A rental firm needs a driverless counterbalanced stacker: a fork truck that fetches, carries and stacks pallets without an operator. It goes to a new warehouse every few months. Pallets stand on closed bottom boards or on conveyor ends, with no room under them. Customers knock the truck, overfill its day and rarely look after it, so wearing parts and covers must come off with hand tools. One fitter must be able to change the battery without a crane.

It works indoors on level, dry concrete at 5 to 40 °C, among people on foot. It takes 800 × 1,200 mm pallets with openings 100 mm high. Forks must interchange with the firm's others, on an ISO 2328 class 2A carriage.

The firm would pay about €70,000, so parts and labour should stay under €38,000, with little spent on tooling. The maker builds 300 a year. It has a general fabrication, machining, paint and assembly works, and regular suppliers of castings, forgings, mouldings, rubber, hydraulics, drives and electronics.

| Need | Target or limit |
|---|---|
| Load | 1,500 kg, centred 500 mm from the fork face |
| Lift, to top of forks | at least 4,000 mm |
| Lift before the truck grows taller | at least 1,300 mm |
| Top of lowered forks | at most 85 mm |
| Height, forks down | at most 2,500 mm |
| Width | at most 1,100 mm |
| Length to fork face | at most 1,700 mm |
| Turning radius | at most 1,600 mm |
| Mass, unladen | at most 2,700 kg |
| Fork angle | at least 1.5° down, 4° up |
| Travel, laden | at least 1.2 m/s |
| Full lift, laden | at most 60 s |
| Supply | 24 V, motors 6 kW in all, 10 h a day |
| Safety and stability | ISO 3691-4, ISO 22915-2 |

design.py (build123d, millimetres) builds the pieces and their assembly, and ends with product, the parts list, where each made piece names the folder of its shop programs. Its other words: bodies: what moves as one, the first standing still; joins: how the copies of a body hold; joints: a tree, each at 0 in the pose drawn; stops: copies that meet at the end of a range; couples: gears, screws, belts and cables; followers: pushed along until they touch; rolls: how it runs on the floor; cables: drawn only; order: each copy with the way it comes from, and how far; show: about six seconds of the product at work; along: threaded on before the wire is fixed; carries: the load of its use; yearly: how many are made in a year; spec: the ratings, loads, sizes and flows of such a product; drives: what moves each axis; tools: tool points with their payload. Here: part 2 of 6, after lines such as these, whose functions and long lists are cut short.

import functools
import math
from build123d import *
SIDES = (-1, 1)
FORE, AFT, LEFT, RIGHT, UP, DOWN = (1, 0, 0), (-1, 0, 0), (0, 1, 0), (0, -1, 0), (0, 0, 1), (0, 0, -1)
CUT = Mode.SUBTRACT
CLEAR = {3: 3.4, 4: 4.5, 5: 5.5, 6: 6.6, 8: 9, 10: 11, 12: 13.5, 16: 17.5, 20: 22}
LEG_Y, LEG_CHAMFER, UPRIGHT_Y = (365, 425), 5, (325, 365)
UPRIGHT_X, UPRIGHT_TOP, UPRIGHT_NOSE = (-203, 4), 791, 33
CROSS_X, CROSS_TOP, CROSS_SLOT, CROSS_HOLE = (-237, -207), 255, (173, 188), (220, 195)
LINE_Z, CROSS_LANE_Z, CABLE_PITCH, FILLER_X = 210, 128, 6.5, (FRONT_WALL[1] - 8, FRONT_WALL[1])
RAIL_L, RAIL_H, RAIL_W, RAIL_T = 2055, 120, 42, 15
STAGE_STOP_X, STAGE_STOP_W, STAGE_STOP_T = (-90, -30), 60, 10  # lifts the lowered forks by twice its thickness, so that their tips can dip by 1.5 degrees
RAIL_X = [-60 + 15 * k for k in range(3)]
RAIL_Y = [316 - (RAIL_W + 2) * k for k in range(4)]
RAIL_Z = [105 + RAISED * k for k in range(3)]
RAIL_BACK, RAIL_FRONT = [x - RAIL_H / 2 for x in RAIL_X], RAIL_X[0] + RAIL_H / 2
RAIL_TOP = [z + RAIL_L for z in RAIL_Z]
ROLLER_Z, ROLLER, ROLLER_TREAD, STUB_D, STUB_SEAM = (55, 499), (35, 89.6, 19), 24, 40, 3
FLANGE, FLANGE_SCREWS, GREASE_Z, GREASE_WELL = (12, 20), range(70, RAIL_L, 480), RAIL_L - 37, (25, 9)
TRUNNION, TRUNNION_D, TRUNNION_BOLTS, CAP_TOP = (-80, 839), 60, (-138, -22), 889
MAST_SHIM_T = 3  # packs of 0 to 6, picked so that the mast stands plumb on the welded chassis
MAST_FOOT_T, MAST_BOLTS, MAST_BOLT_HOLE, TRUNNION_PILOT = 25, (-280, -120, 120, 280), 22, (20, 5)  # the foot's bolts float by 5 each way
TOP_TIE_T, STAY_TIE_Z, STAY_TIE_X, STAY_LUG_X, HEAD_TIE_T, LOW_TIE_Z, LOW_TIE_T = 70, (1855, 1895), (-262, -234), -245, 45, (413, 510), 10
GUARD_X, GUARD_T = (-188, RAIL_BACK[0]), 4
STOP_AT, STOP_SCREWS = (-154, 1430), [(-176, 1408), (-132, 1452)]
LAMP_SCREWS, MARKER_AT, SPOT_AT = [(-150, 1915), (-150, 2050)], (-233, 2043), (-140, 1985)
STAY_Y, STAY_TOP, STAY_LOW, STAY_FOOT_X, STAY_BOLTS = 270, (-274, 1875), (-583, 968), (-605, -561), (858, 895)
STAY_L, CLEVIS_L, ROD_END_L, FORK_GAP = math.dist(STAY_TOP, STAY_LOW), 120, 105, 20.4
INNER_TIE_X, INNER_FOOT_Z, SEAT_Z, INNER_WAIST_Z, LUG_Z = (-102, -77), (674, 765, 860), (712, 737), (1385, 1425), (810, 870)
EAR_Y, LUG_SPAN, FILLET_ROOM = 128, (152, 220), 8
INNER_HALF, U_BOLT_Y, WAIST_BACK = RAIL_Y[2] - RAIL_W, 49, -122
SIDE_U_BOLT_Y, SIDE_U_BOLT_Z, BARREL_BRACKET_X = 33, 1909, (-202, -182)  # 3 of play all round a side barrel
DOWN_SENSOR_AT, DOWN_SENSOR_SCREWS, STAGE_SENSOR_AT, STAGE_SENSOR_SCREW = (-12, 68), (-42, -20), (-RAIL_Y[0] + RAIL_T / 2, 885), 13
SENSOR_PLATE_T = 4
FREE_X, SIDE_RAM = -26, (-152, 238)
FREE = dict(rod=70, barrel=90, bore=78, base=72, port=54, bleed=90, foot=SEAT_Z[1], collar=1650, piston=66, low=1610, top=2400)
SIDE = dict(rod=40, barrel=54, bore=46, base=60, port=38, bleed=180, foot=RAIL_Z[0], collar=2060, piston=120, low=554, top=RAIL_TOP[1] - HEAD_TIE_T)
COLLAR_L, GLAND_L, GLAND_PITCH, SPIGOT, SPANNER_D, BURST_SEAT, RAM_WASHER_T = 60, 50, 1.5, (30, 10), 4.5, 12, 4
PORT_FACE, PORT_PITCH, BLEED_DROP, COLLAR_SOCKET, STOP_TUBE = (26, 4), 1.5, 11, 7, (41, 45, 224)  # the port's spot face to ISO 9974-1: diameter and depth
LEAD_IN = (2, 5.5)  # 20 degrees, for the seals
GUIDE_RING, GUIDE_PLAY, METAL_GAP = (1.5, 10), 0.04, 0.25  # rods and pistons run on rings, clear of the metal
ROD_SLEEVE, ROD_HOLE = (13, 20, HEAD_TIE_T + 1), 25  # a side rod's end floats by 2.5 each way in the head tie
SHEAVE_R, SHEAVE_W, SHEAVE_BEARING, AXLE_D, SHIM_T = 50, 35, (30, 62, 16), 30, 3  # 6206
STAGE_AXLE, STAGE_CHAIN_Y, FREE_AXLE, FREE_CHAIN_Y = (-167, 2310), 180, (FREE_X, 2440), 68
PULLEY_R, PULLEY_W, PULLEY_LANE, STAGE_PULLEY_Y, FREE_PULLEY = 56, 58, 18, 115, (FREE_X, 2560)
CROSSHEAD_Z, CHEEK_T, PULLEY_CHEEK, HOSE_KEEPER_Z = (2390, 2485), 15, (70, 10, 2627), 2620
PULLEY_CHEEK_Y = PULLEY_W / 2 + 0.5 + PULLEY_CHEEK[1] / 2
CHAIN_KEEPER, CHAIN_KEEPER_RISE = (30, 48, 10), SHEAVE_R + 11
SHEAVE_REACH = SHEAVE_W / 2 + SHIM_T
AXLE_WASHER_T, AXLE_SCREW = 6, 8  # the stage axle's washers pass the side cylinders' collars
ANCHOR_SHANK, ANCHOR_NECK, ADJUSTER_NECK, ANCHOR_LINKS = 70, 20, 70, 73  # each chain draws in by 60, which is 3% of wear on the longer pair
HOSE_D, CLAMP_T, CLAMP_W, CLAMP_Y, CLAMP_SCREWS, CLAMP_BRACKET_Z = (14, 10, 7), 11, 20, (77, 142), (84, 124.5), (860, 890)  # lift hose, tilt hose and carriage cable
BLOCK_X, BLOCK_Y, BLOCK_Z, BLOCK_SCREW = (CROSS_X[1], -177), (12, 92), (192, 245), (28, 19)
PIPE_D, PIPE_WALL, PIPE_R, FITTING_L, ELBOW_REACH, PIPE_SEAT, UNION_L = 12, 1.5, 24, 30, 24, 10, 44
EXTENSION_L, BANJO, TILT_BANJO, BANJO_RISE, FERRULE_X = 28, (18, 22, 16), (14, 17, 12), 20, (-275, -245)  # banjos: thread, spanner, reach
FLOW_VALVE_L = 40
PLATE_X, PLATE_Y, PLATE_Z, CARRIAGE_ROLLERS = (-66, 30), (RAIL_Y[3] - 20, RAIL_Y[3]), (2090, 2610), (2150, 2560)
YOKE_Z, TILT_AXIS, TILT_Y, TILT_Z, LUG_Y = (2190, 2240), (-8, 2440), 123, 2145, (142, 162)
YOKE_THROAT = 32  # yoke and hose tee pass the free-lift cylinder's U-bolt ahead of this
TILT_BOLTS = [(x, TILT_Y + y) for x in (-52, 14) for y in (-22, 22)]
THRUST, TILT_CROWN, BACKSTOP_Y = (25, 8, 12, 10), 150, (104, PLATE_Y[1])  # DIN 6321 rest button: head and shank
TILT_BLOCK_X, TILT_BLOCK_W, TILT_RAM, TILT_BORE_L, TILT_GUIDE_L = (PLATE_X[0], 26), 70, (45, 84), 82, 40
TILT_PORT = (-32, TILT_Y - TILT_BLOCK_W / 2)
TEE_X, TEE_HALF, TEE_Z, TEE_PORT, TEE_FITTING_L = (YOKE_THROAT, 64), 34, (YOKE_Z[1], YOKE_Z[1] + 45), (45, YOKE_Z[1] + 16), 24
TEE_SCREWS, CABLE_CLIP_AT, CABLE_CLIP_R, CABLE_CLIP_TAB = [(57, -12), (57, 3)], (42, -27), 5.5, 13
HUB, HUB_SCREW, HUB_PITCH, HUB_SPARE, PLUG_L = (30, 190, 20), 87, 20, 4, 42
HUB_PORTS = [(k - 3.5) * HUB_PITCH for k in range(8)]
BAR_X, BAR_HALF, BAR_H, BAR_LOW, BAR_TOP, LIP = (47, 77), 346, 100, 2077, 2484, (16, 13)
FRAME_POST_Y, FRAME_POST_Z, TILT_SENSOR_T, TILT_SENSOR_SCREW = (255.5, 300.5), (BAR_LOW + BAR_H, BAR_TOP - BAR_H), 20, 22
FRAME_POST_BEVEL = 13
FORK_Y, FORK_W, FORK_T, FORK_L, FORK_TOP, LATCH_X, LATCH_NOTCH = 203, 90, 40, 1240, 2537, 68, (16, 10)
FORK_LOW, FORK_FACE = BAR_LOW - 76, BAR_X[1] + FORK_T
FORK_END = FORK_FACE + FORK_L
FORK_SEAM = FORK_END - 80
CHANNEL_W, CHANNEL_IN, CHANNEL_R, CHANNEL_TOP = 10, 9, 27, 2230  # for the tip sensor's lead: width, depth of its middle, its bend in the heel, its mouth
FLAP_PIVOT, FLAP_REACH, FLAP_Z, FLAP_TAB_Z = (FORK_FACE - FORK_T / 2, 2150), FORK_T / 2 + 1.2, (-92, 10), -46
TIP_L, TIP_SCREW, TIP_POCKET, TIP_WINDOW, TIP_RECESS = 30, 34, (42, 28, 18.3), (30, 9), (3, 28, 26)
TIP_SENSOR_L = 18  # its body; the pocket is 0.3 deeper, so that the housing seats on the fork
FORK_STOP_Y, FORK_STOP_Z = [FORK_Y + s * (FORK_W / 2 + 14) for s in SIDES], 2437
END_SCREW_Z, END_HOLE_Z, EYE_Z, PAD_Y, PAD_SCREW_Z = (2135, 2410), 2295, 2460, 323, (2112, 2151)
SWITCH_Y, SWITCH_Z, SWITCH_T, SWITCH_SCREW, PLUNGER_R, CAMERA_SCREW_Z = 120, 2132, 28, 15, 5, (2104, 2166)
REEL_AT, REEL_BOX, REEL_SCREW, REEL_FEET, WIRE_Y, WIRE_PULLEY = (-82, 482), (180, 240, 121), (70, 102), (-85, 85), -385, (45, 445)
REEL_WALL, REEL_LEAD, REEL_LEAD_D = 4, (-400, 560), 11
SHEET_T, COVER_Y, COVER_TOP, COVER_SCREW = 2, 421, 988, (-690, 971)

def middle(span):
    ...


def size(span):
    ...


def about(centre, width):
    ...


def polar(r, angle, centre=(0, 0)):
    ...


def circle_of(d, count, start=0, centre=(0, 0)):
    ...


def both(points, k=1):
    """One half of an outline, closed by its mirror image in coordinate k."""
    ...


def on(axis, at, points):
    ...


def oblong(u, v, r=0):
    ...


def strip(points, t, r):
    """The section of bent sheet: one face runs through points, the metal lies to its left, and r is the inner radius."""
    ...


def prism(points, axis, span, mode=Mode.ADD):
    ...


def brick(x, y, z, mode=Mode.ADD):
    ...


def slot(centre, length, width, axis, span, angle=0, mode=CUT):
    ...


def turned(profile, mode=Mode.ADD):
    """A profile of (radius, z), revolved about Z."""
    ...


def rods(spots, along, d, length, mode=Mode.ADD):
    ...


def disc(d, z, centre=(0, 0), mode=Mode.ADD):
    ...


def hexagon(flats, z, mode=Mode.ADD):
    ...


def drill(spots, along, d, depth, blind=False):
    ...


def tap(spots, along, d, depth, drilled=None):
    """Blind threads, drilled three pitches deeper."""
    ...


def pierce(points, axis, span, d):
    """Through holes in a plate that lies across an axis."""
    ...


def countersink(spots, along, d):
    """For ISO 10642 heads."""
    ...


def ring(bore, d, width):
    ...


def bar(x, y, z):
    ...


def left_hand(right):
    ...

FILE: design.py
def make_rail_flange():
    """With a channel it gives the J of rolled mast profile. It is screwed on, as a seam of this length would bow the straightened rail"""
    with BuildPart() as part:
        brick(about(0, FLANGE[0]), (0, FLANGE[1]), (0, RAIL_L))
        pierce([(0, z) for z in FLANGE_SCREWS], "y", (0, FLANGE[1]), CLEAR[4])
        countersink(on("y", FLANGE[1], [(0, z) for z in FLANGE_SCREWS]), RIGHT, 4)
    return part.part


def make_roller_stub():
    """Z runs outward from the web, which its shank fills. The seam fills the chamfer at its end, and is ground flush with the side pads' track by hand"""
    with BuildPart() as part:
        r, shank, end = ROLLER[0] / 2, STUB_D / 2 - 0.05, 3 + ROLLER[2]
        turned([(0, -RAIL_T), (shank - STUB_SEAM, -RAIL_T), (shank, STUB_SEAM - RAIL_T), (shank, 0), (22, 0), (22, 3), (r, 3), (r, end), (r - 1, end), (r - 1, end + 1.6), (r, end + 1.6), (r, end + 3.5), (r - 0.5, end + 4), (0, end + 4)])
        drill([(0, 0, end + 4)], DOWN, 14, 12, blind=True)
    return part.part


def make_side_pad():
    """Runs on the web of the next rail, which keeps it in its hole. Shims under it set 0.2 of play on the welded stage"""
    with BuildPart() as part:
        turned([(0, -10), (6.5, -10), (7.05, -9), (7.05, 0), (16, 0), (16, 1.5), (15, 2.3), (0, 2.3)])
    return part.part


def make_roller():
    """Clip and side pad lie in its recess. Each is picked from four diameters to leave 0.2 to 0.5 of play in its rail."""
    with BuildPart() as part:
        bore, tread, hub = ROLLER[0] / 2, ROLLER[1] / 2, ROLLER[2]
        turned([(bore, 0), (tread, 0, 1.5), (tread, ROLLER_TREAD, 1.5), (bore + 10, ROLLER_TREAD), (bore + 10, hub), (bore, hub)])
    return part.part


def circlip(d):
    """DIN 471, in its groove."""
    with BuildPart() as part:
        groove, t = {20: (19, 1.2), 30: (28.6, 1.5), 35: (33, 1.5)}[d]
        turned(oblong((groove / 2, groove / 2 + 0.11 * d), (0.05, 0.05 + t)))
        brick((0, d), (-1.5, 1.5), (0, 2), CUT)
    return part.part


def headed_pin(d, grip):
    """From under its head at z = 0 to a groove for a DIN 471 circlip."""
    with BuildPart() as part:
        r, (groove, width) = d / 2 - 0.02, {20: (19, 1.3), 30: (28.6, 1.6)}[d]
        turned([(0, -5), (r + 4, -5), (r + 5, -4), (r + 5, 0), (r, 0), (r, grip), (groove / 2, grip), (groove / 2, grip + width), (r, grip + width), (r, grip + 4), (r - 1, grip + 5), (0, grip + 5)])
    return part.part


def make_mast_foot():
    with BuildPart() as part:
        back, z = CROSS_X[1] + MAST_SHIM_T, (RAIL_Z[0] - MAST_FOOT_T, RAIL_Z[0])
        brick((back, 10), (-RAIL_Y[0] - 6, RAIL_Y[0] + 6), z)
        pierce([(SIDE_RAM[0], s * SIDE_RAM[1]) for s in SIDES], "z", z, SPIGOT[0])
        tap([(back, y, middle(z)) for y in MAST_BOLTS], FORE, 12, 28)
        tap([(DOWN_SENSOR_AT[0], DOWN_SENSOR_AT[1] + y, z[1]) for y in DOWN_SENSOR_SCREWS], DOWN, 5, 12)
    return part.part


def make_foot_shim():
    """Drops over two loosened bolts, between mast foot and cross plate."""
    with BuildPart() as part:
        x, pitch = (0, MAST_SHIM_T), size(MAST_BOLTS[2:])
        prism(oblong(about(0, pitch + 40), (-MAST_FOOT_T / 2, MAST_FOOT_T), 3), "x", x)
        for y in about(0, pitch):
            slot((y, -10), CLEAR[12] + 20, CLEAR[12], "x", x, 90)
    return part.part


def make_stage_stop():
    """The middle stage lands on a pair. The inner stage then hangs 10 above them on taut chains, and its rails land on them too if the chains stretch or come off"""
    return bar(STAGE_STOP_X, about(0, STAGE_STOP_W), (RAIL_Z[0], RAIL_Z[0] + STAGE_STOP_T))


def make_sensor_plate():
    """Under the down sensor: lifts its face to the lowered tilt cylinder"""
    with BuildPart() as part:
        z = (0, SENSOR_PLATE_T)
        prism(oblong((-20, 20), (-52, 16), 3), "z", z)
        pierce([(0, y) for y in DOWN_SENSOR_SCREWS], "z", z, CLEAR[5])
    return part.part


def make_down_sensor():
    """Sees the side of the left tilt cylinder when the forks are down, and so checks the draw wire."""
    with BuildPart() as part:
        prism(oblong((-20, 20), (-52, 16), 3), "z", (0, 25))
        prism(oblong((-12, 12), (-8, 16), 2), "z", (25, 41))
        pierce([(0, y) for y in DOWN_SENSOR_SCREWS], "z", (0, 25), CLEAR[5])
    return part.part


def make_stage_sensor():
    """Sees the middle stage's flange until the forks pass 3100."""
    with BuildPart() as part:
        prism(oblong((-RAIL_T / 2, 14), (-23, 23), 2), "x", (0, 24))
        pierce([(0, s * STAGE_SENSOR_SCREW) for s in SIDES], "x", (0, 24), CLEAR[5])
    return part.part


def make_top_tie():
    with BuildPart() as part:
        z, y = (RAIL_TOP[0] - TOP_TIE_T, RAIL_TOP[0]), RAIL_Y[0]
        prism(both([(-266, 268), (-218, y), (RAIL_BACK[0], y), (RAIL_BACK[0], y - 31), (-205, y - 31, 15), (-240, 250, 15)]), "z", z)
        for s in SIDES:
            pierce([(-180, middle(z) - 8)], "y", (s * (y - 31), s * y), 25)  # lifting eyes
    return part.part


def make_stay_tie():
    with BuildPart() as part:
        y, chain = RAIL_Y[0] - GUARD_T, STAGE_AXLE[0] - SHEAVE_R
        prism(both([(STAY_TIE_X[0], 220), (STAY_LUG_X, 238, 10), (STAY_LUG_X, 297), (-230, y), (RAIL_BACK[0], y), (RAIL_BACK[0], 276), (-138, 270), (-142, 200), (-190, 152), (STAY_TIE_X[1], 152, 8)]), "z", STAY_TIE_Z)
        tap([(STAY_TIE_X[1], c, middle(STAY_TIE_Z)) for c in CLAMP_SCREWS], AFT, 5, 12)
        for s in SIDES:
            disc(SIDE["barrel"] + 6, STAY_TIE_Z, (SIDE_RAM[0], s * SIDE_RAM[1]), CUT)  # passes the seam of the cylinder's base
            pierce([(chain, s * STAGE_CHAIN_Y), (-165, s * 294)], "z", STAY_TIE_Z, CLEAR[16])
    return part.part


def make_barrel_bracket():
    """On the stay tie. Its U-bolt is locked between nuts, clear of the side barrel: the cylinder leans with the stage as a strut, and is only kept from bowing"""
    with BuildPart() as part:
        brick(BARREL_BRACKET_X, about(0, 2 * SIDE_U_BOLT_Y + 20), (STAY_TIE_Z[1], STAY_TIE_Z[1] + 25))
        pierce([(s * SIDE_U_BOLT_Y, SIDE_U_BOLT_Z) for s in SIDES], "x", BARREL_BRACKET_X, CLEAR[6])
    return part.part


def make_stay_lug():
    with BuildPart() as part:
        prism([(STAY_LUG_X, STAY_TIE_Z[0]), (STAY_LUG_X, STAY_TIE_Z[1]), (STAY_TOP[0] - 24, STAY_TIE_Z[1] + 4, 22), (STAY_TOP[0] - 24, STAY_TIE_Z[0] - 4, 22)], "y", (-10, 10))
        pierce([STAY_TOP], "y", (-10, 10), 20.2)
    return part.part


def make_trunnion():
    with BuildPart() as part:
        r, length, pilot, low = TRUNNION_D / 2, UPRIGHT_Y[1] - RAIL_Y[0] + 1, TRUNNION_PILOT[0] / 2 - 0.05, -TRUNNION_PILOT[1]
        turned([(0, low), (pilot - 0.5, low), (pilot, low + 0.5), (pilot, 0), (r, 0), (r, length - 1), (r - 1, length), (0, length)])
    return part.part


def trunnion_half(points):
    with BuildPart() as part:
        y = about(0, size(UPRIGHT_Y))
        prism(points, "y", y)
        pierce([TRUNNION], "y", y, TRUNNION_D)
        pierce([(x, 0) for x in TRUNNION_BOLTS], "z", (UPRIGHT_TOP, CAP_TOP), CLEAR[16])
        drill([(x, 0, CAP_TOP) for x in TRUNNION_BOLTS], DOWN, 26, 17)
    return part.part


def make_trunnion_block():
    return trunnion_half(oblong(UPRIGHT_X, (UPRIGHT_TOP + MAST_SHIM_T, TRUNNION[1] - 0.5)))


def make_trunnion_shim():
    """Under the left block, slotted toward the mast; turned over, it is the right one."""
    with BuildPart() as part:
        z = about(0, MAST_SHIM_T)
        prism(oblong(about(middle(UPRIGHT_X), size(UPRIGHT_X) - 4), about(middle(UPRIGHT_Y), size(UPRIGHT_Y) - 4), 2), "z", z)
        for x in TRUNNION_BOLTS:
            slot((x, middle(UPRIGHT_Y) - 10), CLEAR[16] + 20, CLEAR[16], "z", z, 90)
    return part.part


def make_trunnion_cap():
    low = TRUNNION[1] + 0.5
    return trunnion_half([(UPRIGHT_X[0], low), (UPRIGHT_X[1], low), (UPRIGHT_X[1], CAP_TOP), (UPRIGHT_X[0], CAP_TOP, 38)])


def make_cable_guard():
    with BuildPart() as part:
        y = about(0, GUARD_T)
        brick(GUARD_X, y, (CAP_TOP + 6, RAIL_TOP[0] - TOP_TIE_T))
        pierce(STOP_SCREWS, "y", y, CLEAR[4])
        pierce([STOP_AT], "y", y, 14)
        pierce([SPOT_AT], "y", y, CLEAR[6])
        pierce(LAMP_SCREWS, "y", y, 4)
    return part.part


def make_rail_pad():
    with BuildPart() as part:
        prism(oblong((-76, -22), (2032, 2094), 8), "y", (-5, 5))
    return part.part


def make_lamp_plate():
    with BuildPart() as part:
        y = (-1.5, 1.5)
        prism([(-306, 1911, 4), (-205, 1911, 10), (-190, 1875, 6), (-123, 1875, 6), (-123, 2078, 6), (-203, 2082, 10), (-222, 2163, 4), (-306, 2163, 4)], "y", y)
        pierce(LAMP_SCREWS, "y", y, CLEAR[4])
        pierce([MARKER_AT, SPOT_AT], "y", y, CLEAR[6])
    return part.part


def make_low_tie():
    return bar((RAIL_BACK[1] - LOW_TIE_T, RAIL_BACK[1]), (-RAIL_Y[1] + 6, RAIL_Y[1] - 6), LOW_TIE_Z)


def make_head_tie():
    with BuildPart() as part:
        z = (SIDE["top"], RAIL_TOP[1])
        prism(both([(-200, 245), (-175, RAIL_Y[1]), (RAIL_BACK[1], RAIL_Y[1]), (RAIL_BACK[1], LUG_SPAN[1] + 6), (-140, 206, 4)]), "z", z)
        pierce([(SIDE_RAM[0], s * SIDE_RAM[1]) for s in SIDES], "z", z, ROD_HOLE)
    return part.part


def make_sheave_cheek():
    with BuildPart() as part:
        x, z = STAGE_AXLE
        prism([(x - 27, SIDE["top"]), (x - 27, z - 30, 22), (x + 27, z - 30, 22), (x + 27, SIDE["top"])], "y", about(0, CHEEK_T))
        pierce([STAGE_AXLE], "y", about(0, CHEEK_T), AXLE_D)
    return part.part


def make_inner_foot():
    with BuildPart() as part:
        low, waist, high = INNER_FOOT_Z
        prism(both([(INNER_HALF, low), (INNER_HALF, high), (EAR_Y, high), (EAR_Y - 12, waist, 15)], 0), "x", INNER_TIE_X)
    return part.part


def make_ram_seat():
    with BuildPart() as part:
        prism(both([(INNER_TIE_X[1], 48), (FREE_X + 48, 48, 47)]), "z", SEAT_Z)
        pierce([(FREE_X, 0)], "z", SEAT_Z, SPIGOT[0])
    return part.part


def make_seat_gusset():
    with BuildPart() as part:
        prism([(INNER_TIE_X[1], SEAT_Z[0]), (INNER_TIE_X[1], INNER_FOOT_Z[0]), (-20, INNER_FOOT_Z[0]), (0, SEAT_Z[0])], "y", (-5, 5))
    return part.part


def make_chain_lug():
    """Drawn for the left side; turned over, it is the right one. It lies on the inner foot and on the rail's back, and a fillet of throat 5 runs round it
    on open corners. The anchor screws into it, so no nut stands in the seam's way"""
    with BuildPart() as part:
        x, z, (inner, outer), plate = STAGE_AXLE[0] + SHEAVE_R, about(0, size(LUG_Z)), LUG_SPAN, INNER_TIE_X[0]
        prism([(x - 19, inner, 12), (plate, inner), (plate, INNER_HALF), (RAIL_BACK[2], INNER_HALF + FILLET_ROOM), (RAIL_BACK[2], outer), (plate - 4, outer), (x - 19, INNER_HALF + FILLET_ROOM)], "z", z)
        pierce([(x, STAGE_CHAIN_Y)], "z", z, 16)
    return part.part


def make_inner_waist():
    """Anchors both carriage chains. Its ends lap behind the rails."""
    with BuildPart() as part:
        z, (back, front), lap = INNER_WAIST_Z, INNER_TIE_X, RAIL_Y[2] - 6
        prism(both([(WAIST_BACK, 62), (back, 84, 15), (back, lap), (RAIL_BACK[2], lap), (RAIL_BACK[2], INNER_HALF), (front, INNER_HALF), (front, 90, 8), (-50, 72)]), "z", z)
        disc(FREE["barrel"] + 0.2, z, (FREE_X, 0), CUT)
        prism(oblong((FREE_X - PULLEY_R - 11, FREE_X), about(0, 2 * PULLEY_LANE + 22), 10), "z", z, CUT)  # passes a hose's end and a plug
        pierce([(FREE_X - SHEAVE_R, s * FREE_CHAIN_Y) for s in SIDES], "z", z, CLEAR[16])
        pierce([(s * U_BOLT_Y, middle(z)) for s in SIDES], "x", (WAIST_BACK, -50), CLEAR[8])
    return part.part


def make_waist_gusset():
    """Drawn for the left side, about its own middle plane."""
    with BuildPart() as part:
        top = INNER_WAIST_Z[0]
        prism([(INNER_HALF, top), (131, top), (131, top - 25), (168, top - 50, 20), (176, top - 75), (INNER_HALF, top - 75)], "x", about(0, size(INNER_TIE_X)))
    return part.part


def make_inner_top():
    return bar(about(RAIL_X[2], RAIL_H), (-INNER_HALF, INNER_HALF), (RAIL_TOP[2] - 20, RAIL_TOP[2]))


def make_carriage_stop():
    return bar((-60, 0), (-12.5, 12.5), (PLATE_Z[1] + 1, RAIL_TOP[2] - 20))


def make_hose_clamp():
    """One half, split on x = 0. A pair holds the three lines at each end of their run over the stage pulley"""
    with BuildPart() as part:
        z = about(0, CLAMP_W)
        brick((0, CLAMP_T), CLAMP_Y, z)
        for lane, d in enumerate(HOSE_D, -1):
            pierce([(0, STAGE_PULLEY_Y + lane * PULLEY_LANE)], "z", z, d - 0.4)
        pierce([(y, 0) for y in CLAMP_SCREWS], "x", (0, CLAMP_T), CLEAR[5])
    return part.part


def make_clamp_bracket():
    with BuildPart() as part:
        back = STAGE_AXLE[0] + PULLEY_R + CLAMP_T
        brick((back, back + 20), (CLAMP_Y[0], LUG_SPAN[0] - FILLET_ROOM), CLAMP_BRACKET_Z)
        pierce([(y, middle(CLAMP_BRACKET_Z)) for y in CLAMP_SCREWS], "x", (back, back + 20), 5)
    return part.part


def u_bolt(half, leg, d):
    with BuildPart() as part:
        with BuildLine() as path:
            Line((-leg, -half), (0, -half))
            ThreePointArc((0, -half), (half, 0), (0, half))
            Line((0, half), (-leg, half))
        with BuildSketch(Plane((-leg, -half, 0), z_dir=FORE)):
            Circle(d / 2)
        sweep(path=path.line)
    return part.part


FREE_U_BOLT, SIDE_U_BOLT = (U_BOLT_Y, FREE_X - WAIST_BACK + 10, 8), (SIDE_U_BOLT_Y, SIDE_RAM[0] - BARREL_BRACKET_X[0] + 8, 6)


def make_u_bolt():
    return u_bolt(*FREE_U_BOLT)


def make_side_u_bolt():
    return u_bolt(*SIDE_U_BOLT)


# Stays: Z runs from the lower pin to the upper one


def make_stay_rod():
    with BuildPart() as part:
        z = (ROD_END_L, STAY_L - CLEVIS_L)
        disc(32, z)
        tap([(0, 0, z[0])], UP, 20, 45)
        tap([(0, 0, z[1])], DOWN, 20, 36)
    return part.part


def make_clevis():
    with BuildPart() as part:
        prism([(-16, -54), (16, -54), (24, -30, 20), (24, 25, 20), (-24, 25, 20), (-24, -30, 20)], "y", (-20, 20))
        disc(30, (-60, -54))
        hexagon(36, (-CLEVIS_L, -60))
        brick((-25, 25), about(0, FORK_GAP), (-42, 30), CUT)
        pierce([(0, 0)], "y", (-20, 20), 20)
        disc(20, (-CLEVIS_L - 30, -CLEVIS_L))
    return part.part


def make_rod_end():
    with BuildPart() as part:
        rods([(0, -10, 0)], LEFT, 50, 20)
        disc(19, (0, 40))
        disc(20, (40, ROD_END_L + 35))
        pierce([(0, 0)], "y", (-10, 10), 20)
    return part.part


def make_stay_foot():
    with BuildPart() as part:
        z = (836, STAY_LOW[1] + 22)
        brick(STAY_FOOT_X, (-20, 20), z)
        brick(STAY_FOOT_X, about(0, FORK_GAP), (STAY_LOW[1] - 28, z[1]), CUT)
        pierce([STAY_LOW], "y", (-20, 20), 20)
        pierce([(0, b) for b in STAY_BOLTS], "x", STAY_FOOT_X, CLEAR[12])
        drill([(STAY_FOOT_X[1], 0, b) for b in STAY_BOLTS], AFT, 20.5, 13)
    return part.part


def make_stay_pin():
    return headed_pin(20, 40.2)


# Single-acting cylinders, about their axis at the floor


def ram_port(c):
    """The middle of the port's spot face."""
    return Vector(c["barrel"] / 2 - PORT_FACE[1], 0, c["foot"] + c["port"])


def ram_bleed(c):
    """Where the bleed screw stands, just under the lowered piston; z points out."""
    return Plane((*polar(c["barrel"] / 2, c["bleed"]), c["foot"] + c["base"] - BLEED_DROP), x_dir=UP, z_dir=(*polar(1, c["bleed"]), 0))


def ram_base(c):
    with BuildPart() as part:
        r, inner, foot, top = c["barrel"] / 2, c["bore"] / 2 - 0.15, c["foot"], c["foot"] + c["base"]
        pilot, low, port, bleed = SPIGOT[0] / 2 - 0.1, foot - SPIGOT[1], ram_port(c), ram_bleed(c)
        turned([(0, low), (pilot - 1, low), (pilot, low + 1), (pilot, foot), (r, foot), (r, top - 2), (r - 2, top), (inner, top), (inner, top + 9), (inner - 1, top + 10), (0, top + 10)])
        tap([(0, 0, low)], UP, 12, 20)
        drill([(0, 0, top + 10)], DOWN, 9, top + 10 - port.Z)
        drill([port], FORE, *PORT_FACE)
        tap([port], AFT, 18, BURST_SEAT + 9, port.X + 8)
        tap([bleed.origin], -bleed.z_dir, 6, 9)
        drill([bleed.origin], -bleed.z_dir, 3.3, r - 2)
    return part.part


def ram_barrel(c):
    with BuildPart() as part:
        bore, r, low, top = c["bore"] / 2, c["barrel"] / 2, c["foot"] + c["base"], c["collar"] - COLLAR_L + COLLAR_SOCKET
        turned([(bore, low), (r, low), (r, top), (bore + 0.5, top), (bore, top - 0.5)])
    return part.part


def ram_collar(c):
    with BuildPart() as part:
        r, bore, top = c["barrel"] / 2, c["bore"] / 2, c["collar"]
        low, seat, thread, cone = top - COLLAR_L, bore + LEAD_IN[0], bore + 4, top - 45
        turned([(r + 0.1, low), (r + 4, low), (r + 4, top), (thread, top), (thread, top - 21), (thread + 0.3, top - 21), (thread + 0.3, top - 25), (seat + 0.5, top - 25), (seat, top - 26.5), (seat, cone), (bore, cone - LEAD_IN[1]),
                (bore, low + COLLAR_SOCKET), (r + 0.1, low + COLLAR_SOCKET)])
        drill([(r + 4, 0, cone + 2.2)], AFT, 3.3, r + 5 - seat)  # breather, above the cone, where the piston's seal doesn't touch
    return part.part


def rod_ring(c):
    """The room of the guide ring in a gland: radii and heights."""
    r, low = c["rod"] / 2 + GUIDE_PLAY, c["collar"] + 21 - GLAND_L
    return (r, r + GUIDE_RING[0]), (low, low + GUIDE_RING[1])


def piston_ring(c):
    r, low = c["bore"] / 2 - GUIDE_PLAY, c["low"] - 30
    return (r - GUIDE_RING[0], r), (low, low + GUIDE_RING[1])


def guide_ring(radii, z):
    """Cut through at one place, so that it springs into its groove."""
    with BuildPart() as part:
        turned(oblong(radii, z))
        brick((0, radii[1]), about(0, 2), z, CUT)
    return part.part

def ram_gland(c):
    with BuildPart() as part:
        bore, seat, top = c["rod"] / 2 + METAL_GAP, c["rod"] / 2 + 3.04, c["collar"]
        low, nose, thread, flange = top + 10 - GLAND_L, c["bore"] / 2 + 1.96, c["bore"] / 2 + 4, c["barrel"] / 2 + 4
        (_, floor), (a, b) = rod_ring(c)
        turned([(bore + 0.5, low), (nose - 0.5, low), (nose, low + 1), (nose, low + 5), (nose - 1.5, low + 5), (nose - 1.5, low + 7.8), (nose, low + 7.8), (nose, low + 17), (thread - 1, low + 17), (thread, low + 18),
                (thread, top - 4), (thread - 1.2, top - 4), (thread - 1.2, top), (flange, top), (flange, top + 9), (flange - 1, top + 10), (seat - 2, top + 10), (seat - 2, top + 8), (seat, top + 8), (seat, top + 4), (bore, top + 4),
                (bore, top - 9), (seat, top - 9), (seat, top - 15), (bore, top - 15), (bore, b + 0.2), (floor, b + 0.2), (floor, a), (bore, a), (bore, low + 0.5)])
        for s in SIDES:
            drill([(s * flange, 0, top + 5)], (-s, 0, 0), SPANNER_D, 4.5, blind=True)  # for a hook spanner
    return part.part


def ram_rod(c):
    with BuildPart() as part:
        r = c["rod"] / 2
        turned([(0, c["low"]), (r, c["low"]), (r, c["top"] - LEAD_IN[1]), (r - LEAD_IN[0], c["top"]), (0, c["top"])])
        tap([(0, 0, c["low"])], UP, 20, 30)
        tap([(0, 0, c["top"])], DOWN, 12, 28)
    return part.part


def piston_groove(c):
    low = c["low"] - c["piston"]
    return (c["bore"] / 2 - 4, c["bore"] / 2 + 0.6), (low + 8, low + 14)


def piston_seal(c):
    with BuildPart() as part:
        turned(oblong(*piston_groove(c)))
    return part.part


def ram_piston(c):
    """Guides the rod, and stops it at both ends."""
    with BuildPart() as part:
        r, top, low = c["bore"] / 2 - METAL_GAP, c["low"], c["low"] - c["piston"]
        grooves = [p for (floor, _), (a, b) in (piston_groove(c), piston_ring(c)) for p in ((r, a), (floor, a), (floor, b + 0.1), (r, b + 0.1))]
        turned([(0, low), (r - 1, low), (r, low + 1), *grooves, (r, top), (8.2, top), (8.2, top + 5), (10, top + 5), (10, top + 23.5), (8.5, top + 25), (0, top + 25)])
        drill([(s * (c["bore"] / 2 - 10), 0, low) for s in SIDES], UP, SPANNER_D, 8, blind=True)  # for a pin spanner
    return part.part


def ram_seal(c, z):
    with BuildPart() as part:
        turned(oblong((c["rod"] / 2 - 0.45, c["rod"] / 2 + 3.04), (c["collar"] + z[0], c["collar"] + z[1])))
    return part.part


def o_ring(c):
    with BuildPart() as part:
        with Locations((0, 0, c["collar"] + 10 - GLAND_L + 6.4)):
            Torus(c["bore"] / 2 + 1.25, 1)
    return part.part


def make_free_base():
    return ram_base(FREE)


def make_free_barrel():
    return ram_barrel(FREE)


def make_free_collar():
    return ram_collar(FREE)


def make_free_gland():
    return ram_gland(FREE)


def make_free_rod():
    return ram_rod(FREE)


def make_free_piston():
    return ram_piston(FREE)


def make_side_base():
    return ram_base(SIDE)


def make_side_barrel():
    return ram_barrel(SIDE)


def make_side_collar():
    return ram_collar(SIDE)


def make_side_gland():
    return ram_gland(SIDE)


def make_side_rod():
    return ram_rod(SIDE)


def make_side_piston():
    return ram_piston(SIDE)


def make_stop_tube():
    """Between a side piston and its gland: it ends the stroke, so that the piston can come right down to the base"""
    return ring(*STOP_TUBE)


def make_rod_sleeve():
    """The rod's bolt is tightened on it and not on the head tie, which only rests on the rod"""
    return ring(*ROD_SLEEVE)


def make_bleed_screw():
    """Its cone seats in the base"""
    with BuildPart() as part:
        turned([(0, -12.75), (1.25, -12.75), (2.3, -12.1), (2.3, -7), (3, -7), (3, 2), (2, 2), (2, 9), (3, 9), (2, 12), (0, 12)])
        hexagon(7, (2, 6))
    return part.part


def make_ram_washer():
    """Under each cylinder's seat, over the side rods and on the mast foot's bolts"""
    return ring(CLEAR[12], 44, RAM_WASHER_T)


def make_burst_valve():
    """In each lift cylinder's port, behind its fitting: it shuts if a line breaks"""
    with BuildPart() as part:
        turned([(4, 0), (9, 0), (9, -8), (6, -8), (6, -16), (4, -16)])
    return part.part


# Sheaves, pulleys, chain ends and pipes


def make_crosshead():
    with BuildPart() as part:
        y = about(0, 2 * (FREE_CHAIN_Y - SHEAVE_REACH))
        brick(about(FREE_X, 80), y, CROSSHEAD_Z)
        pierce([FREE_AXLE], "y", y, AXLE_D)
        disc(FREE["rod"] + 0.2, (CROSSHEAD_Z[0], FREE["top"]), (FREE_X, 0), CUT)
        pierce([(FREE_X, 0)], "z", CROSSHEAD_Z, CLEAR[12])
    return part.part


def make_pulley_cheek():
    with BuildPart() as part:
        (rear, front), y, top = about(FREE_X, PULLEY_CHEEK[0]), about(0, PULLEY_CHEEK[1]), PULLEY_CHEEK[2]
        prism([(rear, CROSSHEAD_Z[1]), (front, CROSSHEAD_Z[1]), (front, top), (rear, top, 6)], "y", y)
        pierce([FREE_PULLEY], "y", y, AXLE_D + 0.2)
        tap([(front, 0, HOSE_KEEPER_Z)], AFT, 5, 11)
    return part.part


def make_hose_keeper():
    """Across the pulley's cheeks."""
    with BuildPart() as part:
        prism(oblong(about(0, 2 * PULLEY_CHEEK_Y + PULLEY_CHEEK[1] + 2), (-6, 7), 2), "x", (0, 3))
        pierce([(s * PULLEY_CHEEK_Y, 0) for s in SIDES], "x", (0, 3), CLEAR[5])
    return part.part


def make_chain_keeper():
    """Over a sheave, 9 off its flanges: a slack chain, 15 high, can't climb out"""
    return bar(about(0, CHAIN_KEEPER[0]), about(0, CHAIN_KEEPER[1]), (0, CHAIN_KEEPER[2]))


def make_pulley_pin():
    return headed_pin(AXLE_D, PULLEY_W + 21.2)


def axle(chain_y):
    """Ground bar, 0.3 short of the outer bearings' faces so that the end washers clamp them"""
    with BuildPart() as part:
        half = chain_y + SHEAVE_W / 2 - 0.3
        disc(AXLE_D, (-half, half))
        for s in SIDES:
            tap([(0, 0, s * half)], (0, 0, -s), AXLE_SCREW, 22)
    return part.part


def make_stage_axle():
    return axle(STAGE_CHAIN_Y)


def make_free_axle():
    with BuildPart() as part:
        add(axle(FREE_CHAIN_Y))
        pierce([(0, 0)], "x", about(0, AXLE_D), CLEAR[12])
    return part.part


def make_axle_washer():
    with BuildPart() as part:
        add(ring(CLEAR[AXLE_SCREW], 39, AXLE_WASHER_T))
        countersink([(0, 0, AXLE_WASHER_T)], DOWN, AXLE_SCREW)
    return part.part


def make_sheave():
    with BuildPart() as part:
        half, seat, tread, rim = SHEAVE_W / 2, SHEAVE_BEARING[1] / 2 - 0.015, SHEAVE_R - 6, SHEAVE_R + 2
        turned(both([(seat - 3, SHIM_T / 2), (seat, SHIM_T / 2), (seat, half - 0.5), (seat + 0.5, half), (rim - 0.5, half), (rim, half - 0.5), (rim, half - 4), (tread, half - 4)]))
    return part.part


def make_hose_pulley():
    with BuildPart() as part:
        half, rim, floor = PULLEY_W / 2, PULLEY_R + 6, PULLEY_R - HOSE_D[0] / 2
        grooves = [p for k in (-1, 0, 1) for a, b in [about(k * PULLEY_LANE, HOSE_D[0] + 1)] for p in ((rim, a), (floor, a), (floor, b), (rim, b))]
        turned([(AXLE_D / 2 + 0.1, -half), (rim, -half), *grooves, (rim, half), (AXLE_D / 2 + 0.1, half)])
    return part.part


def make_shaft_collar():
    with BuildPart() as part:
        add(ring(AXLE_D, 45, 16))
        drill([(0, 0, 8)], AFT, 8, 27)
    return part.part


def chain_end(neck):
    """An anchor bolt with the first links of its BL544 leaf chain. z = 0 is the plate that it stands in, and its thread runs up the neck."""
    with BuildPart() as part:
        top = neck + ANCHOR_LINKS
        disc(16, (-ANCHOR_SHANK, neck))
        brick((-9, 9), (-13, 13), (neck, neck + 22))
        for k in range(4):
            for y in ((-12, -8), (-4, 4), (8, 12)) if k % 2 else ((-8, -4), (4, 8)):
                slot((0, top - 15.5 - (3 - k) * 15.875), 31, 15, "y", y, 90, Mode.ADD)
            rods([(0, -13, top - 7.5 - (3 - k) * 15.875)], LEFT, 6, 26)
    return part.part


def make_chain_anchor():
    return chain_end(ANCHOR_NECK)


def make_chain_adjuster():
    return chain_end(ADJUSTER_NECK)


def make_valve_block():
    """Branches the lift line to the three cylinders; the valves themselves are in the power pack and the cylinders' ports."""
    with BuildPart() as part:
        x, y, z = middle(BLOCK_X), middle(BLOCK_Y), middle(BLOCK_Z)
        brick(BLOCK_X, BLOCK_Y, BLOCK_Z)
        pierce([(x, z)], "y", BLOCK_Y, 9)
        pierce([(x, y)], "z", BLOCK_Z, 9)
        for spot, along in (((x, BLOCK_Y[0], z), LEFT), ((x, BLOCK_Y[1], z), RIGHT), ((x, y, BLOCK_Z[0]), UP), ((x, y, BLOCK_Z[1]), DOWN)):
            tap([spot], along, 18, 13, 16)
        pierce([(y + s * BLOCK_SCREW[0], z + BLOCK_SCREW[1]) for s in SIDES], "x", BLOCK_X, CLEAR[6])
    return part.part


def make_straight_fitting():
    """ISO 8434-1, 12 L."""
    with BuildPart() as part:
        disc(18, (-11, 0))
        hexagon(22, (0, 9))
        disc(17, (9, 14))
        hexagon(22, (14, FITTING_L))
        disc(9, (-11, FITTING_L), mode=CUT)
        disc(PIPE_D, (FITTING_L - PIPE_SEAT, FITTING_L), mode=CUT)
    return part.part


def make_union():
    """ISO 8434-1, 12 L: joins the riser to the free-lift hose."""
    with BuildPart() as part:
        disc(17, (0, UNION_L))
        for z in ((0, 15), about(UNION_L / 2, 8), (UNION_L - 15, UNION_L)):
            hexagon(22, z)
        disc(9, (0, UNION_L), mode=CUT)
        for z in ((0, PIPE_SEAT), (UNION_L - PIPE_SEAT, UNION_L)):
            disc(PIPE_D, z, mode=CUT)
    return part.part


def make_elbow_fitting():
    """ISO 8434-1, 12 L; the pipe leaves along +x."""
    with BuildPart() as part:
        disc(18, (-11, 0))
        hexagon(22, (0, 11))
        brick((-9, 9), (-9, 9), (11, ELBOW_REACH + 9))
        rods([(0, 0, ELBOW_REACH)], FORE, 17, 14)
        prism(circle_of(24, 6, 0, (0, ELBOW_REACH)), "x", (14, FITTING_L))
        disc(9, (-11, ELBOW_REACH + 4), mode=CUT)
        drill([(-4, 0, ELBOW_REACH)], FORE, 8, FITTING_L)
        drill([(FITTING_L, 0, ELBOW_REACH)], AFT, PIPE_D, PIPE_SEAT)
    return part.part


def banjo(d, flats, reach):
    """The hose leaves along +x. It is tightened in the open, and the hollow bolt last, with a socket"""
    with BuildPart() as part:
        top = 2 * reach - 4
        disc(d, (-11, 0))
        disc(flats + 2, (0, top))
        hexagon(flats, (top, top + 7))
        rods([(0, 0, reach)], FORE, d - 1, 16)
        prism(circle_of(flats / math.cos(math.pi / 6), 6, 0, (0, reach)), "x", (16, FITTING_L))
        disc(d / 2, (-11, reach + 4), mode=CUT)
        drill([(0, 0, reach)], FORE, d / 2 - 1, FITTING_L)
    return part.part


def make_banjo():
    return banjo(*BANJO)


def make_tilt_valve():
    return banjo(*TILT_BANJO)


def port_adapter(length, bore):
    with BuildPart() as part:
        disc(18, (-11, 0))
        hexagon(22, (0, length))
        disc(bore, (-11, length), mode=CUT)
        disc(18, (length - 14, length), mode=CUT)
    return part.part


def make_port_extension():
    """Brings a port out to where a spanner reaches it"""
    return port_adapter(EXTENSION_L, 9)


def make_flow_valve():
    """In the pack's tilt port. It holds the rams' return to 3 L/min under any load: 16 mm/s, and 1.5 L/min through each burst valve"""
    return port_adapter(FLOW_VALVE_L, 4)


def make_hose_bend():
    """The supply hose's swaged end, under the valve block."""
    with BuildPart() as part:
        x, y = middle(BLOCK_X), middle(BLOCK_Y)
        add(pipe([(x, y, BLOCK_Z[0] - FITTING_L + PIPE_SEAT), (x, y, CROSS_LANE_Z), (FERRULE_X[0], y, CROSS_LANE_Z)]))
        rods([(FERRULE_X[0], y, CROSS_LANE_Z)], FORE, 19, size(FERRULE_X))
        drill([(FERRULE_X[0], y, CROSS_LANE_Z)], FORE, PIPE_D - 2 * PIPE_WALL, size(FERRULE_X))
    return part.part


def pipe_route(side):
    """Corners of the pipe from the valve block: to a side cylinder (side -1 or 1), or the riser to the free-lift hose (0)."""
    x, seat = middle(BLOCK_X), FITTING_L - PIPE_SEAT
    if not side:
        return [(x, middle(BLOCK_Y), BLOCK_Z[1] + seat), (x, middle(BLOCK_Y), 330), (-160, 118, 330), (-160, 118, 385)]
    y, end, arch = BLOCK_Y[side > 0] + side * ELBOW_REACH, side * (SIDE_RAM[1] - ram_port(SIDE).X - ELBOW_REACH), 295
    return [(x, y, middle(BLOCK_Z) + seat), (x, y, arch), (SIDE_RAM[0], end, arch), (SIDE_RAM[0], end, SIDE["foot"] + SIDE["port"] + seat)]


def pipe(route):
    with BuildPart() as part:
        with BuildLine() as path:
            FilletPolyline(*route, radius=PIPE_R)
        with BuildSketch(Plane(route[0])):
            Circle(PIPE_D / 2)
            Circle(PIPE_D / 2 - PIPE_WALL, mode=CUT)
        sweep(path=path.line)
    return part.part


def make_riser_pipe():
    return pipe(pipe_route(0))


def make_branch_pipe_right():
    return pipe(pipe_route(-1))


def make_branch_pipe_left():
    return pipe(pipe_route(1))


# Carriage and forks


def make_roller_plate():
    with BuildPart() as part:
        y = about(0, size(PLATE_Y))
        prism(oblong(PLATE_X, PLATE_Z, 8), "y", y)
        pierce([(RAIL_X[2], z) for z in CARRIAGE_ROLLERS], "y", y, STUB_D)
        pierce([TILT_AXIS], "y", y, AXLE_D)
    return part.part


def make_yoke():
    """Ties the roller plates in front of the free-lift cylinder, and hangs on the chains."""
    with BuildPart() as part:
        prism(both([(64, PLATE_Y[0]), (PLATE_X[0], PLATE_Y[0]), (PLATE_X[0], TILT_PORT[1]), (2, TILT_PORT[1], 8), (2, 50), (YOKE_THROAT, 28, 10)]), "z", YOKE_Z)
        for s in SIDES:
            pierce([(FREE_X + SHEAVE_R, s * FREE_CHAIN_Y)], "z", YOKE_Z, CLEAR[16])
            pierce([(x, s * y) for x, y in TILT_BOLTS], "z", YOKE_Z, CLEAR[8])
        tap(on("z", YOKE_Z[1], TEE_SCREWS), DOWN, 6, 14)
    return part.part


def make_tilt_cylinder():
    """Drawn for the left side, clear of the yoke's weld; turned over, it is the right one. Its port opens into the oil room behind the ram's guide"""
    with BuildPart() as part:
        half, front = YOKE_Z[0] - TILT_Z, TILT_BLOCK_X[1]
        brick(TILT_BLOCK_X, about(TILT_Y, TILT_BLOCK_W), (-half, half))
        drill([(front, TILT_Y, 0)], AFT, TILT_RAM[0] + 0.1, TILT_GUIDE_L)
        drill([(front - TILT_GUIDE_L, TILT_Y, 0)], AFT, TILT_RAM[0] + 3, TILT_BORE_L - TILT_GUIDE_L)
        drill([(*TILT_PORT, 0)], LEFT, TILT_BANJO[0], TILT_BLOCK_W / 2)
        for s in SIDES:
            drill(on("z", s * half, TILT_BOLTS), (0, 0, -s), 8, 12)
    return part.part


def make_tilt_ram():
    """Z runs forward to its crowned tip"""
    with BuildPart() as part:
        with BuildSketch(Plane.XZ):
            with BuildLine():
                r, length = TILT_RAM[0] / 2, TILT_RAM[1]
                rim = (r, math.sqrt(TILT_CROWN ** 2 - r ** 2) - TILT_CROWN)
                Polyline((0, 0), (0, -length), (r, -length), rim)
                RadiusArc((0, 0), rim, TILT_CROWN)
            make_face()
        revolve(axis=Axis.Z)
    return part.part


def ram_travel(angle):
    """How far the tilt rams move out for an angle of the forks."""
    a, reach = math.radians(angle), BAR_X[0] - THRUST[1] - TILT_AXIS[0] - TILT_CROWN
    return round((reach + (TILT_AXIS[1] - TILT_Z) * math.sin(a)) / math.cos(a) - reach, 1)


def make_thrust_pad():
    """Hardened, between a tilt ram and the lower bar"""
    with BuildPart() as part:
        head, height, shank, length = THRUST
        turned([(0, -length), (shank / 2 - 1, -length), (shank / 2 + 0.01, 1 - length), (shank / 2 + 0.01, 0), (head / 2, 0), (head / 2, height - 0.5), (head / 2 - 0.5, height), (0, height)])
    return part.part


def make_backstop():
    """Takes a tilt cylinder's thrust off its bolts"""
    return bar((PLATE_X[0] - 8, PLATE_X[0]), about(0, size(BACKSTOP_Y)), (TILT_Z - 30, YOKE_Z[1] - 5))


def make_tilt_lug():
    with BuildPart() as part:
        x, z = TILT_AXIS
        prism([(BAR_X[0], z - 50), (BAR_X[0], z + 30), (x - 32, z + 30, 28), (x - 32, z - 30, 25)], "y", about(0, size(LUG_Y)))
        pierce([TILT_AXIS], "y", about(0, size(LUG_Y)), AXLE_D + 4)
    return part.part


def make_tilt_pin():
    return headed_pin(AXLE_D, PLATE_Y[1] - LUG_Y[0] + 0.4)


def hook_bar(edge, way, screw_z):
    """A carriage bar whose lip ends at height edge; way is 1 where the lip points up."""
    with BuildPart() as part:
        back, lip = edge - way * BAR_H, BAR_X[1] - LIP[0]
        prism([(BAR_X[0], back), (BAR_X[1], back), (BAR_X[1], edge), (lip, edge), (lip, edge - way * LIP[1]), (BAR_X[0], edge - way * LIP[1])], "y", (-BAR_HALF, BAR_HALF))
        for s in SIDES:
            tap([(middle(BAR_X) + 2, s * BAR_HALF, screw_z)], (0, -s, 0), 10, 22)
    return part.part


def make_upper_bar():
    with BuildPart() as part:
        add(hook_bar(BAR_TOP, 1, END_SCREW_Z[1]))
        for y in (-FORK_Y, 0, FORK_Y):
            brick(BAR_X, about(y, LATCH_NOTCH[0]), (BAR_TOP - LATCH_NOTCH[1], BAR_TOP), CUT)
        for s in SIDES:
            tap([(BAR_X[1], s * y, FORK_STOP_Z) for y in FORK_STOP_Y], AFT, 8, 18)
    return part.part


def make_lower_bar():
    with BuildPart() as part:
        add(hook_bar(BAR_LOW, -1, END_SCREW_Z[0]))
        tap([(BAR_X[1], s * PAD_Y, z) for s in SIDES for z in PAD_SCREW_Z], AFT, 8, 15)
        tap([(BAR_X[1], s * SWITCH_Y + e * SWITCH_SCREW, SWITCH_Z) for s in SIDES for e in SIDES], AFT, 8, 15)
        tap([(BAR_X[1], 0, z) for z in CAMERA_SCREW_Z], AFT, 5, 12)
        pierce([(s * TILT_Y, TILT_Z) for s in SIDES], "x", BAR_X, THRUST[2])
    return part.part


def make_frame_post():
    """Drawn for the left side; turned over, it is the right one. Each end has a double bevel for a butt seam that goes right through, fills it and is dressed flush"""
    with BuildPart() as part:
        brick(BAR_X, FRAME_POST_Y, about(0, size(FRAME_POST_Z)))
        chamfer(part.edges().filter_by(Axis.Y), FRAME_POST_BEVEL)
        tap([(middle(BAR_X), FRAME_POST_Y[0], s * z) for s in SIDES for z in (TILT_SENSOR_SCREW, HUB_SCREW)], LEFT, 5, 12)
    return part.part


def make_tilt_sensor():
    """On the left frame post, behind the fork's shank; z runs inward"""
    with BuildPart() as part:
        prism(oblong((-13, 13), (-30, 30), 3), "z", (0, TILT_SENSOR_T))
        pierce([(0, s * TILT_SENSOR_SCREW) for s in SIDES], "z", (0, TILT_SENSOR_T), CLEAR[5])
    return part.part


def make_end_plate():
    """Keeps the forks on the bars."""
    with BuildPart() as part:
        x = middle(BAR_X) + 2
        prism(oblong(about(x, 32), (2104, 2480), 3), "y", (-6, 6))
        pierce([(x, z) for z in END_SCREW_Z], "y", (-6, 6), CLEAR[10])
        pierce([(x, END_HOLE_Z), (x, EYE_Z)], "y", (-6, 6), 6)
    return part.part


def make_fork_stop():
    with BuildPart() as part:
        brick((0, 20), (-12.5, 12.5), (-22, 22))
        pierce([(0, 0)], "x", (0, 20), CLEAR[8])
    return part.part


def make_bar_pad():
    with BuildPart() as part:
        prism(oblong((-22, 22), (BAR_LOW + 3, BAR_LOW + BAR_H), 3), "x", (0, 8))
        pierce([(0, z) for z in PAD_SCREW_Z], "x", (0, 8), CLEAR[8])
    return part.part


def make_fork():
    """A forged arm with welded hooks, in one piece up to the tip housing. The lower hook stays clear of the rails at full down tilt; the lead's channel is closed by a welded strip."""
    with BuildPart() as part:
        back, lip, low, end, y = BAR_X[1], BAR_X[1] - LIP[0] - 1, BAR_LOW - 1.5, FORK_END, about(0, FORK_W)
        upper, lower, cover = BAR_X[0] - 2, BAR_X[0] + 3, CHANNEL_IN - CHANNEL_W / 2
        prism([(upper, BAR_TOP - 10), (upper, FORK_TOP, 6), (FORK_FACE, FORK_TOP, 6), (FORK_FACE, FORK_LOW + FORK_T, 15), (end, FORK_LOW + FORK_T), (end, FORK_LOW), (back, FORK_LOW, CHANNEL_R + CHANNEL_IN),
               (back, low - 28, 5), (lower, low - 28, 8), (lower, low + 12), (lip, low + 12), (lip, low), (back, low), (back, BAR_TOP), (lip, BAR_TOP), (lip, BAR_TOP - 10)], "y", y)
        prism(strip([(back + cover, CHANNEL_TOP), (back + cover, FORK_LOW + cover), (end, FORK_LOW + cover)], CHANNEL_W, CHANNEL_R - CHANNEL_W / 2), "y", about(0, CHANNEL_W), CUT)
        pierce([(back + CHANNEL_IN, CHANNEL_TOP)], "y", y, CHANNEL_W + 1)
        for s in SIDES:
            tap([(FLAP_PIVOT[0], s * FORK_W / 2, FLAP_PIVOT[1])], (0, -s, 0), 5, 10)
            tap([(end, s * TIP_SCREW, FORK_LOW + FORK_T / 2)], AFT, 6, 15)
            brick(about(FORK_SEAM, 1), about(s * FORK_W / 2, 0.6), (FORK_LOW, FORK_LOW + FORK_T), CUT)
        tap([(LATCH_X, 0, FORK_TOP)], DOWN, 12, 22)
        drill([(LATCH_X, 0, FORK_TOP)], DOWN, 10.2, FORK_TOP - BAR_TOP)
    return part.part


def flap_angle(edge):
    """How far a flap has swung out when its edge at this height lies on the shank."""
    return math.degrees(math.copysign(math.acos(FORK_T / 2 / math.hypot(FLAP_REACH, edge)), edge) - math.atan2(edge, FLAP_REACH))


def plunger_tip(angle):
    """x of a switch plunger's tip, where it bears on the flap's tab."""
    a = math.radians(angle)
    return FLAP_PIVOT[0] + (FLAP_REACH - PLUNGER_R - FLAP_TAB_Z * math.sin(a)) / math.cos(a) + PLUNGER_R


FLAP_HOME, FLAP_REST = (flap_angle(edge) for edge in FLAP_Z)


def make_pallet_flap_right():
    """About its pivot. The switch's plunger holds its foot 13 proud of the shank, 20 above the blade; the pallet swings it back, and its tab presses the plunger in."""
    with BuildPart() as part:
        ear, face, (low, top) = FORK_W / 2 + 1.5, (FLAP_REACH, FLAP_REACH + SHEET_T), FLAP_Z
        side, tab, (tab_low, tab_top) = ear - SHEET_T, FORK_Y - SWITCH_Y + 10, about(FLAP_TAB_Z, 20)
        prism(strip(both([(-9, ear), (FLAP_REACH, ear)]), SHEET_T, SHEET_T), "z", (-top, top))
        prism([(-side, -top), (-side, low, 3), (side, low, 3), (side, tab_low, 3), (tab, tab_low, 4), (tab, tab_top, 4), (side, tab_top, 3), (side, -top)], "x", face)
        pierce([(0, 0)], "y", about(0, 2 * (ear + SHEET_T)), 6.3)
    return part.part


def make_pallet_flap_left():
    return left_hand(make_pallet_flap_right())


def make_flap_screw():
    with BuildPart() as part:
        turned([(0, -8), (2.5, -8), (2.5, 0), (3, 0), (3, 4), (5, 4), (5, 6.5), (0, 6.5)])
        hexagon(3, (4, 6.5), CUT)
    return part.part


def make_latch_pin():
    with BuildPart() as part:
        turned([(0, -61), (5, -61), (5, -18), (6, -18), (6, 0), (9, 0), (9, 4), (4, 4), (4, 14), (15, 14), (15, 18), (0, 18)])
    return part.part


def make_tip_housing():
    """Z runs forward from the fork's end, X across it."""
    with BuildPart() as part:
        prism(oblong(about(0, FORK_W), about(0, FORK_T), 3), "z", (0, TIP_L))
        prism(oblong(about(0, TIP_POCKET[0]), about(0, TIP_POCKET[1]), 4.5), "z", (0, TIP_POCKET[2]), CUT)
        slot((0, 0), *TIP_WINDOW, "z", (0, TIP_L))
        for x in about(0, FORK_W):
            slot((x, 0), TIP_RECESS[1], 2 * TIP_RECESS[0], "z", (0, TIP_RECESS[2]), 90)
        pierce([(s * TIP_SCREW, 0) for s in SIDES], "z", (0, TIP_L), CLEAR[6])
        drill([(s * TIP_SCREW, 0, TIP_L) for s in SIDES], DOWN, 11, 7)
    return part.part


def make_tip_sensor():
    with BuildPart() as part:
        prism(oblong(about(0, TIP_POCKET[0] - 0.2), about(0, TIP_POCKET[1] - 0.2), 4.5), "z", (0, TIP_SENSOR_L))
        slot((0, 0), TIP_WINDOW[0] - 1, TIP_WINDOW[1] - 1, "z", (1, TIP_L - 2), mode=Mode.ADD)
    return part.part


def make_pallet_switch():
    with BuildPart() as part:
        plunger = (0, FLAP_PIVOT[1] + FLAP_TAB_Z - SWITCH_Z)
        prism(oblong((-28, 28), (-38, 38), 4), "x", (0, SWITCH_T))
        pierce([(s * SWITCH_SCREW, 0) for s in SIDES], "x", (0, SWITCH_T), CLEAR[8])
        pierce([plunger], "x", (4, SWITCH_T), 2 * PLUNGER_R + 0.1)
        pierce([plunger], "x", (4, 15), 2 * PLUNGER_R + 4.2)
    return part.part


def make_switch_plunger():
    """Z runs forward to its tip. Its spring is inside the switch."""
    with BuildPart() as part:
        r = PLUNGER_R
        turned([(0, -35), (r + 2, -35), (r + 2, -32), (r, -32), (r, -r), (0, -r)])
        with Locations((0, 0, -r)):
            Sphere(r)
    return part.part


def make_pallet_camera():
    with BuildPart() as part:
        slot((0, middle(CAMERA_SCREW_Z)), 90, 25, "x", (0, 25), 90, Mode.ADD)
        pierce([(0, z) for z in CAMERA_SCREW_Z], "x", (0, 25), CLEAR[5])
        drill([(25, 0, middle(CAMERA_SCREW_Z) + z) for z in (-14, 14)], AFT, 12, 1.5)
    return part.part


def tee_ports():
    """Each port's mouth and the way out of it: the feed, then the right and the left branch."""
    x, z = TEE_PORT
    return [((x, PULLEY_LANE, TEE_Z[1]), UP), *(((x, s * TEE_HALF, z), (0, s, 0)) for s in SIDES)]


def make_hose_tee():
    """On the yoke. It branches the tilt line to both rams through three ports M14 x 1.5"""
    with BuildPart() as part:
        brick(TEE_X, (-TEE_HALF, TEE_HALF), TEE_Z)
        pierce([TEE_PORT], "y", (-TEE_HALF, TEE_HALF), 7)
        drill([tee_ports()[0][0]], DOWN, 6, TEE_Z[1] - TEE_PORT[1])
        for mouth, way in tee_ports():
            drill([mouth], -Vector(way), TILT_BANJO[0], 12)
            drill([mouth], -Vector(way), TILT_BANJO[0] - PORT_PITCH, 15, blind=True)
        pierce(TEE_SCREWS, "z", TEE_Z, CLEAR[6])
        tap([(CABLE_CLIP_AT[0] + CABLE_CLIP_TAB, CABLE_CLIP_AT[1], TEE_Z[1])], DOWN, 5, 10)
    return part.part


def make_tee_fitting():
    """ISO 8434-1, 8 L, with the nut of a DN5 hose"""
    with BuildPart() as part:
        disc(TILT_BANJO[0], (-10, 11))
        hexagon(19, (0, 7))
        hexagon(17, (11, TEE_FITTING_L))
        disc(6, (-10, TEE_FITTING_L), mode=CUT)
    return part.part


def make_cable_clip():
    """On the tee, where the carriage cable's loop ends"""
    with BuildPart() as part:
        y = about(0, 12)
        rods([(0, y[0], CABLE_CLIP_R)], LEFT, 2 * CABLE_CLIP_R, size(y))
        brick((0, CABLE_CLIP_TAB + 6), y, (0, 2))
        pierce([(0, CABLE_CLIP_R)], "y", y, HOSE_D[2] - 0.4)
        pierce([(CABLE_CLIP_TAB, 0)], "z", (0, 2), CLEAR[5])
    return part.part


def make_sensor_hub():
    """On the right frame post, behind the fork's shank; z runs inward. Its spare port is capped"""
    with BuildPart() as part:
        width, length, height = HUB
        prism(oblong(about(0, width), about(0, length), 4), "z", (0, height))
        drill([(0, y, height) for k, y in enumerate(HUB_PORTS) if k != HUB_SPARE], DOWN, 12, 10)
        disc(15, (height, height + 6), (0, HUB_PORTS[HUB_SPARE]))
        pierce([(0, s * HUB_SCREW) for s in SIDES], "z", (0, height), CLEAR[5])
    return part.part


def make_hub_plug():
    """M12 to IEC 61076-2-101, moulded on its lead"""
    with BuildPart() as part:
        turned([(0, -9), (6, -9), (6, 0), (7.3, 0), (7.3, 12), (6, 12), (6, 28), (4.5, PLUG_L), (0, PLUG_L)])
    return part.part


# Height encoder. Z runs outward from the right upright, X forward.


def make_reel_box():
    with BuildPart() as part:
        (w, h, depth), wall = REEL_BOX, REEL_WALL
        prism(oblong(about(0, w), about(0, h), 8), "z", (0, depth))
        prism(oblong(about(0, w - 2 * wall), about(0, h - 2 * wall), wall), "z", (0, depth), CUT)
        wire = (WIRE_PULLEY[1] - 19 - REEL_AT[1], -WIRE_Y - UPRIGHT_Y[1])
        pierce([wire], "x", (w / 2 - wall, w / 2), 7)
        pierce([(wire[0] + 19, wire[1] + 30)], "x", (w / 2 - wall, w / 2), 8)
        pierce([(REEL_LEAD[1] - REEL_AT[1], -REEL_LEAD[0] - UPRIGHT_Y[1])], "x", (w / 2 - wall, w / 2), REEL_LEAD_D)
    return part.part
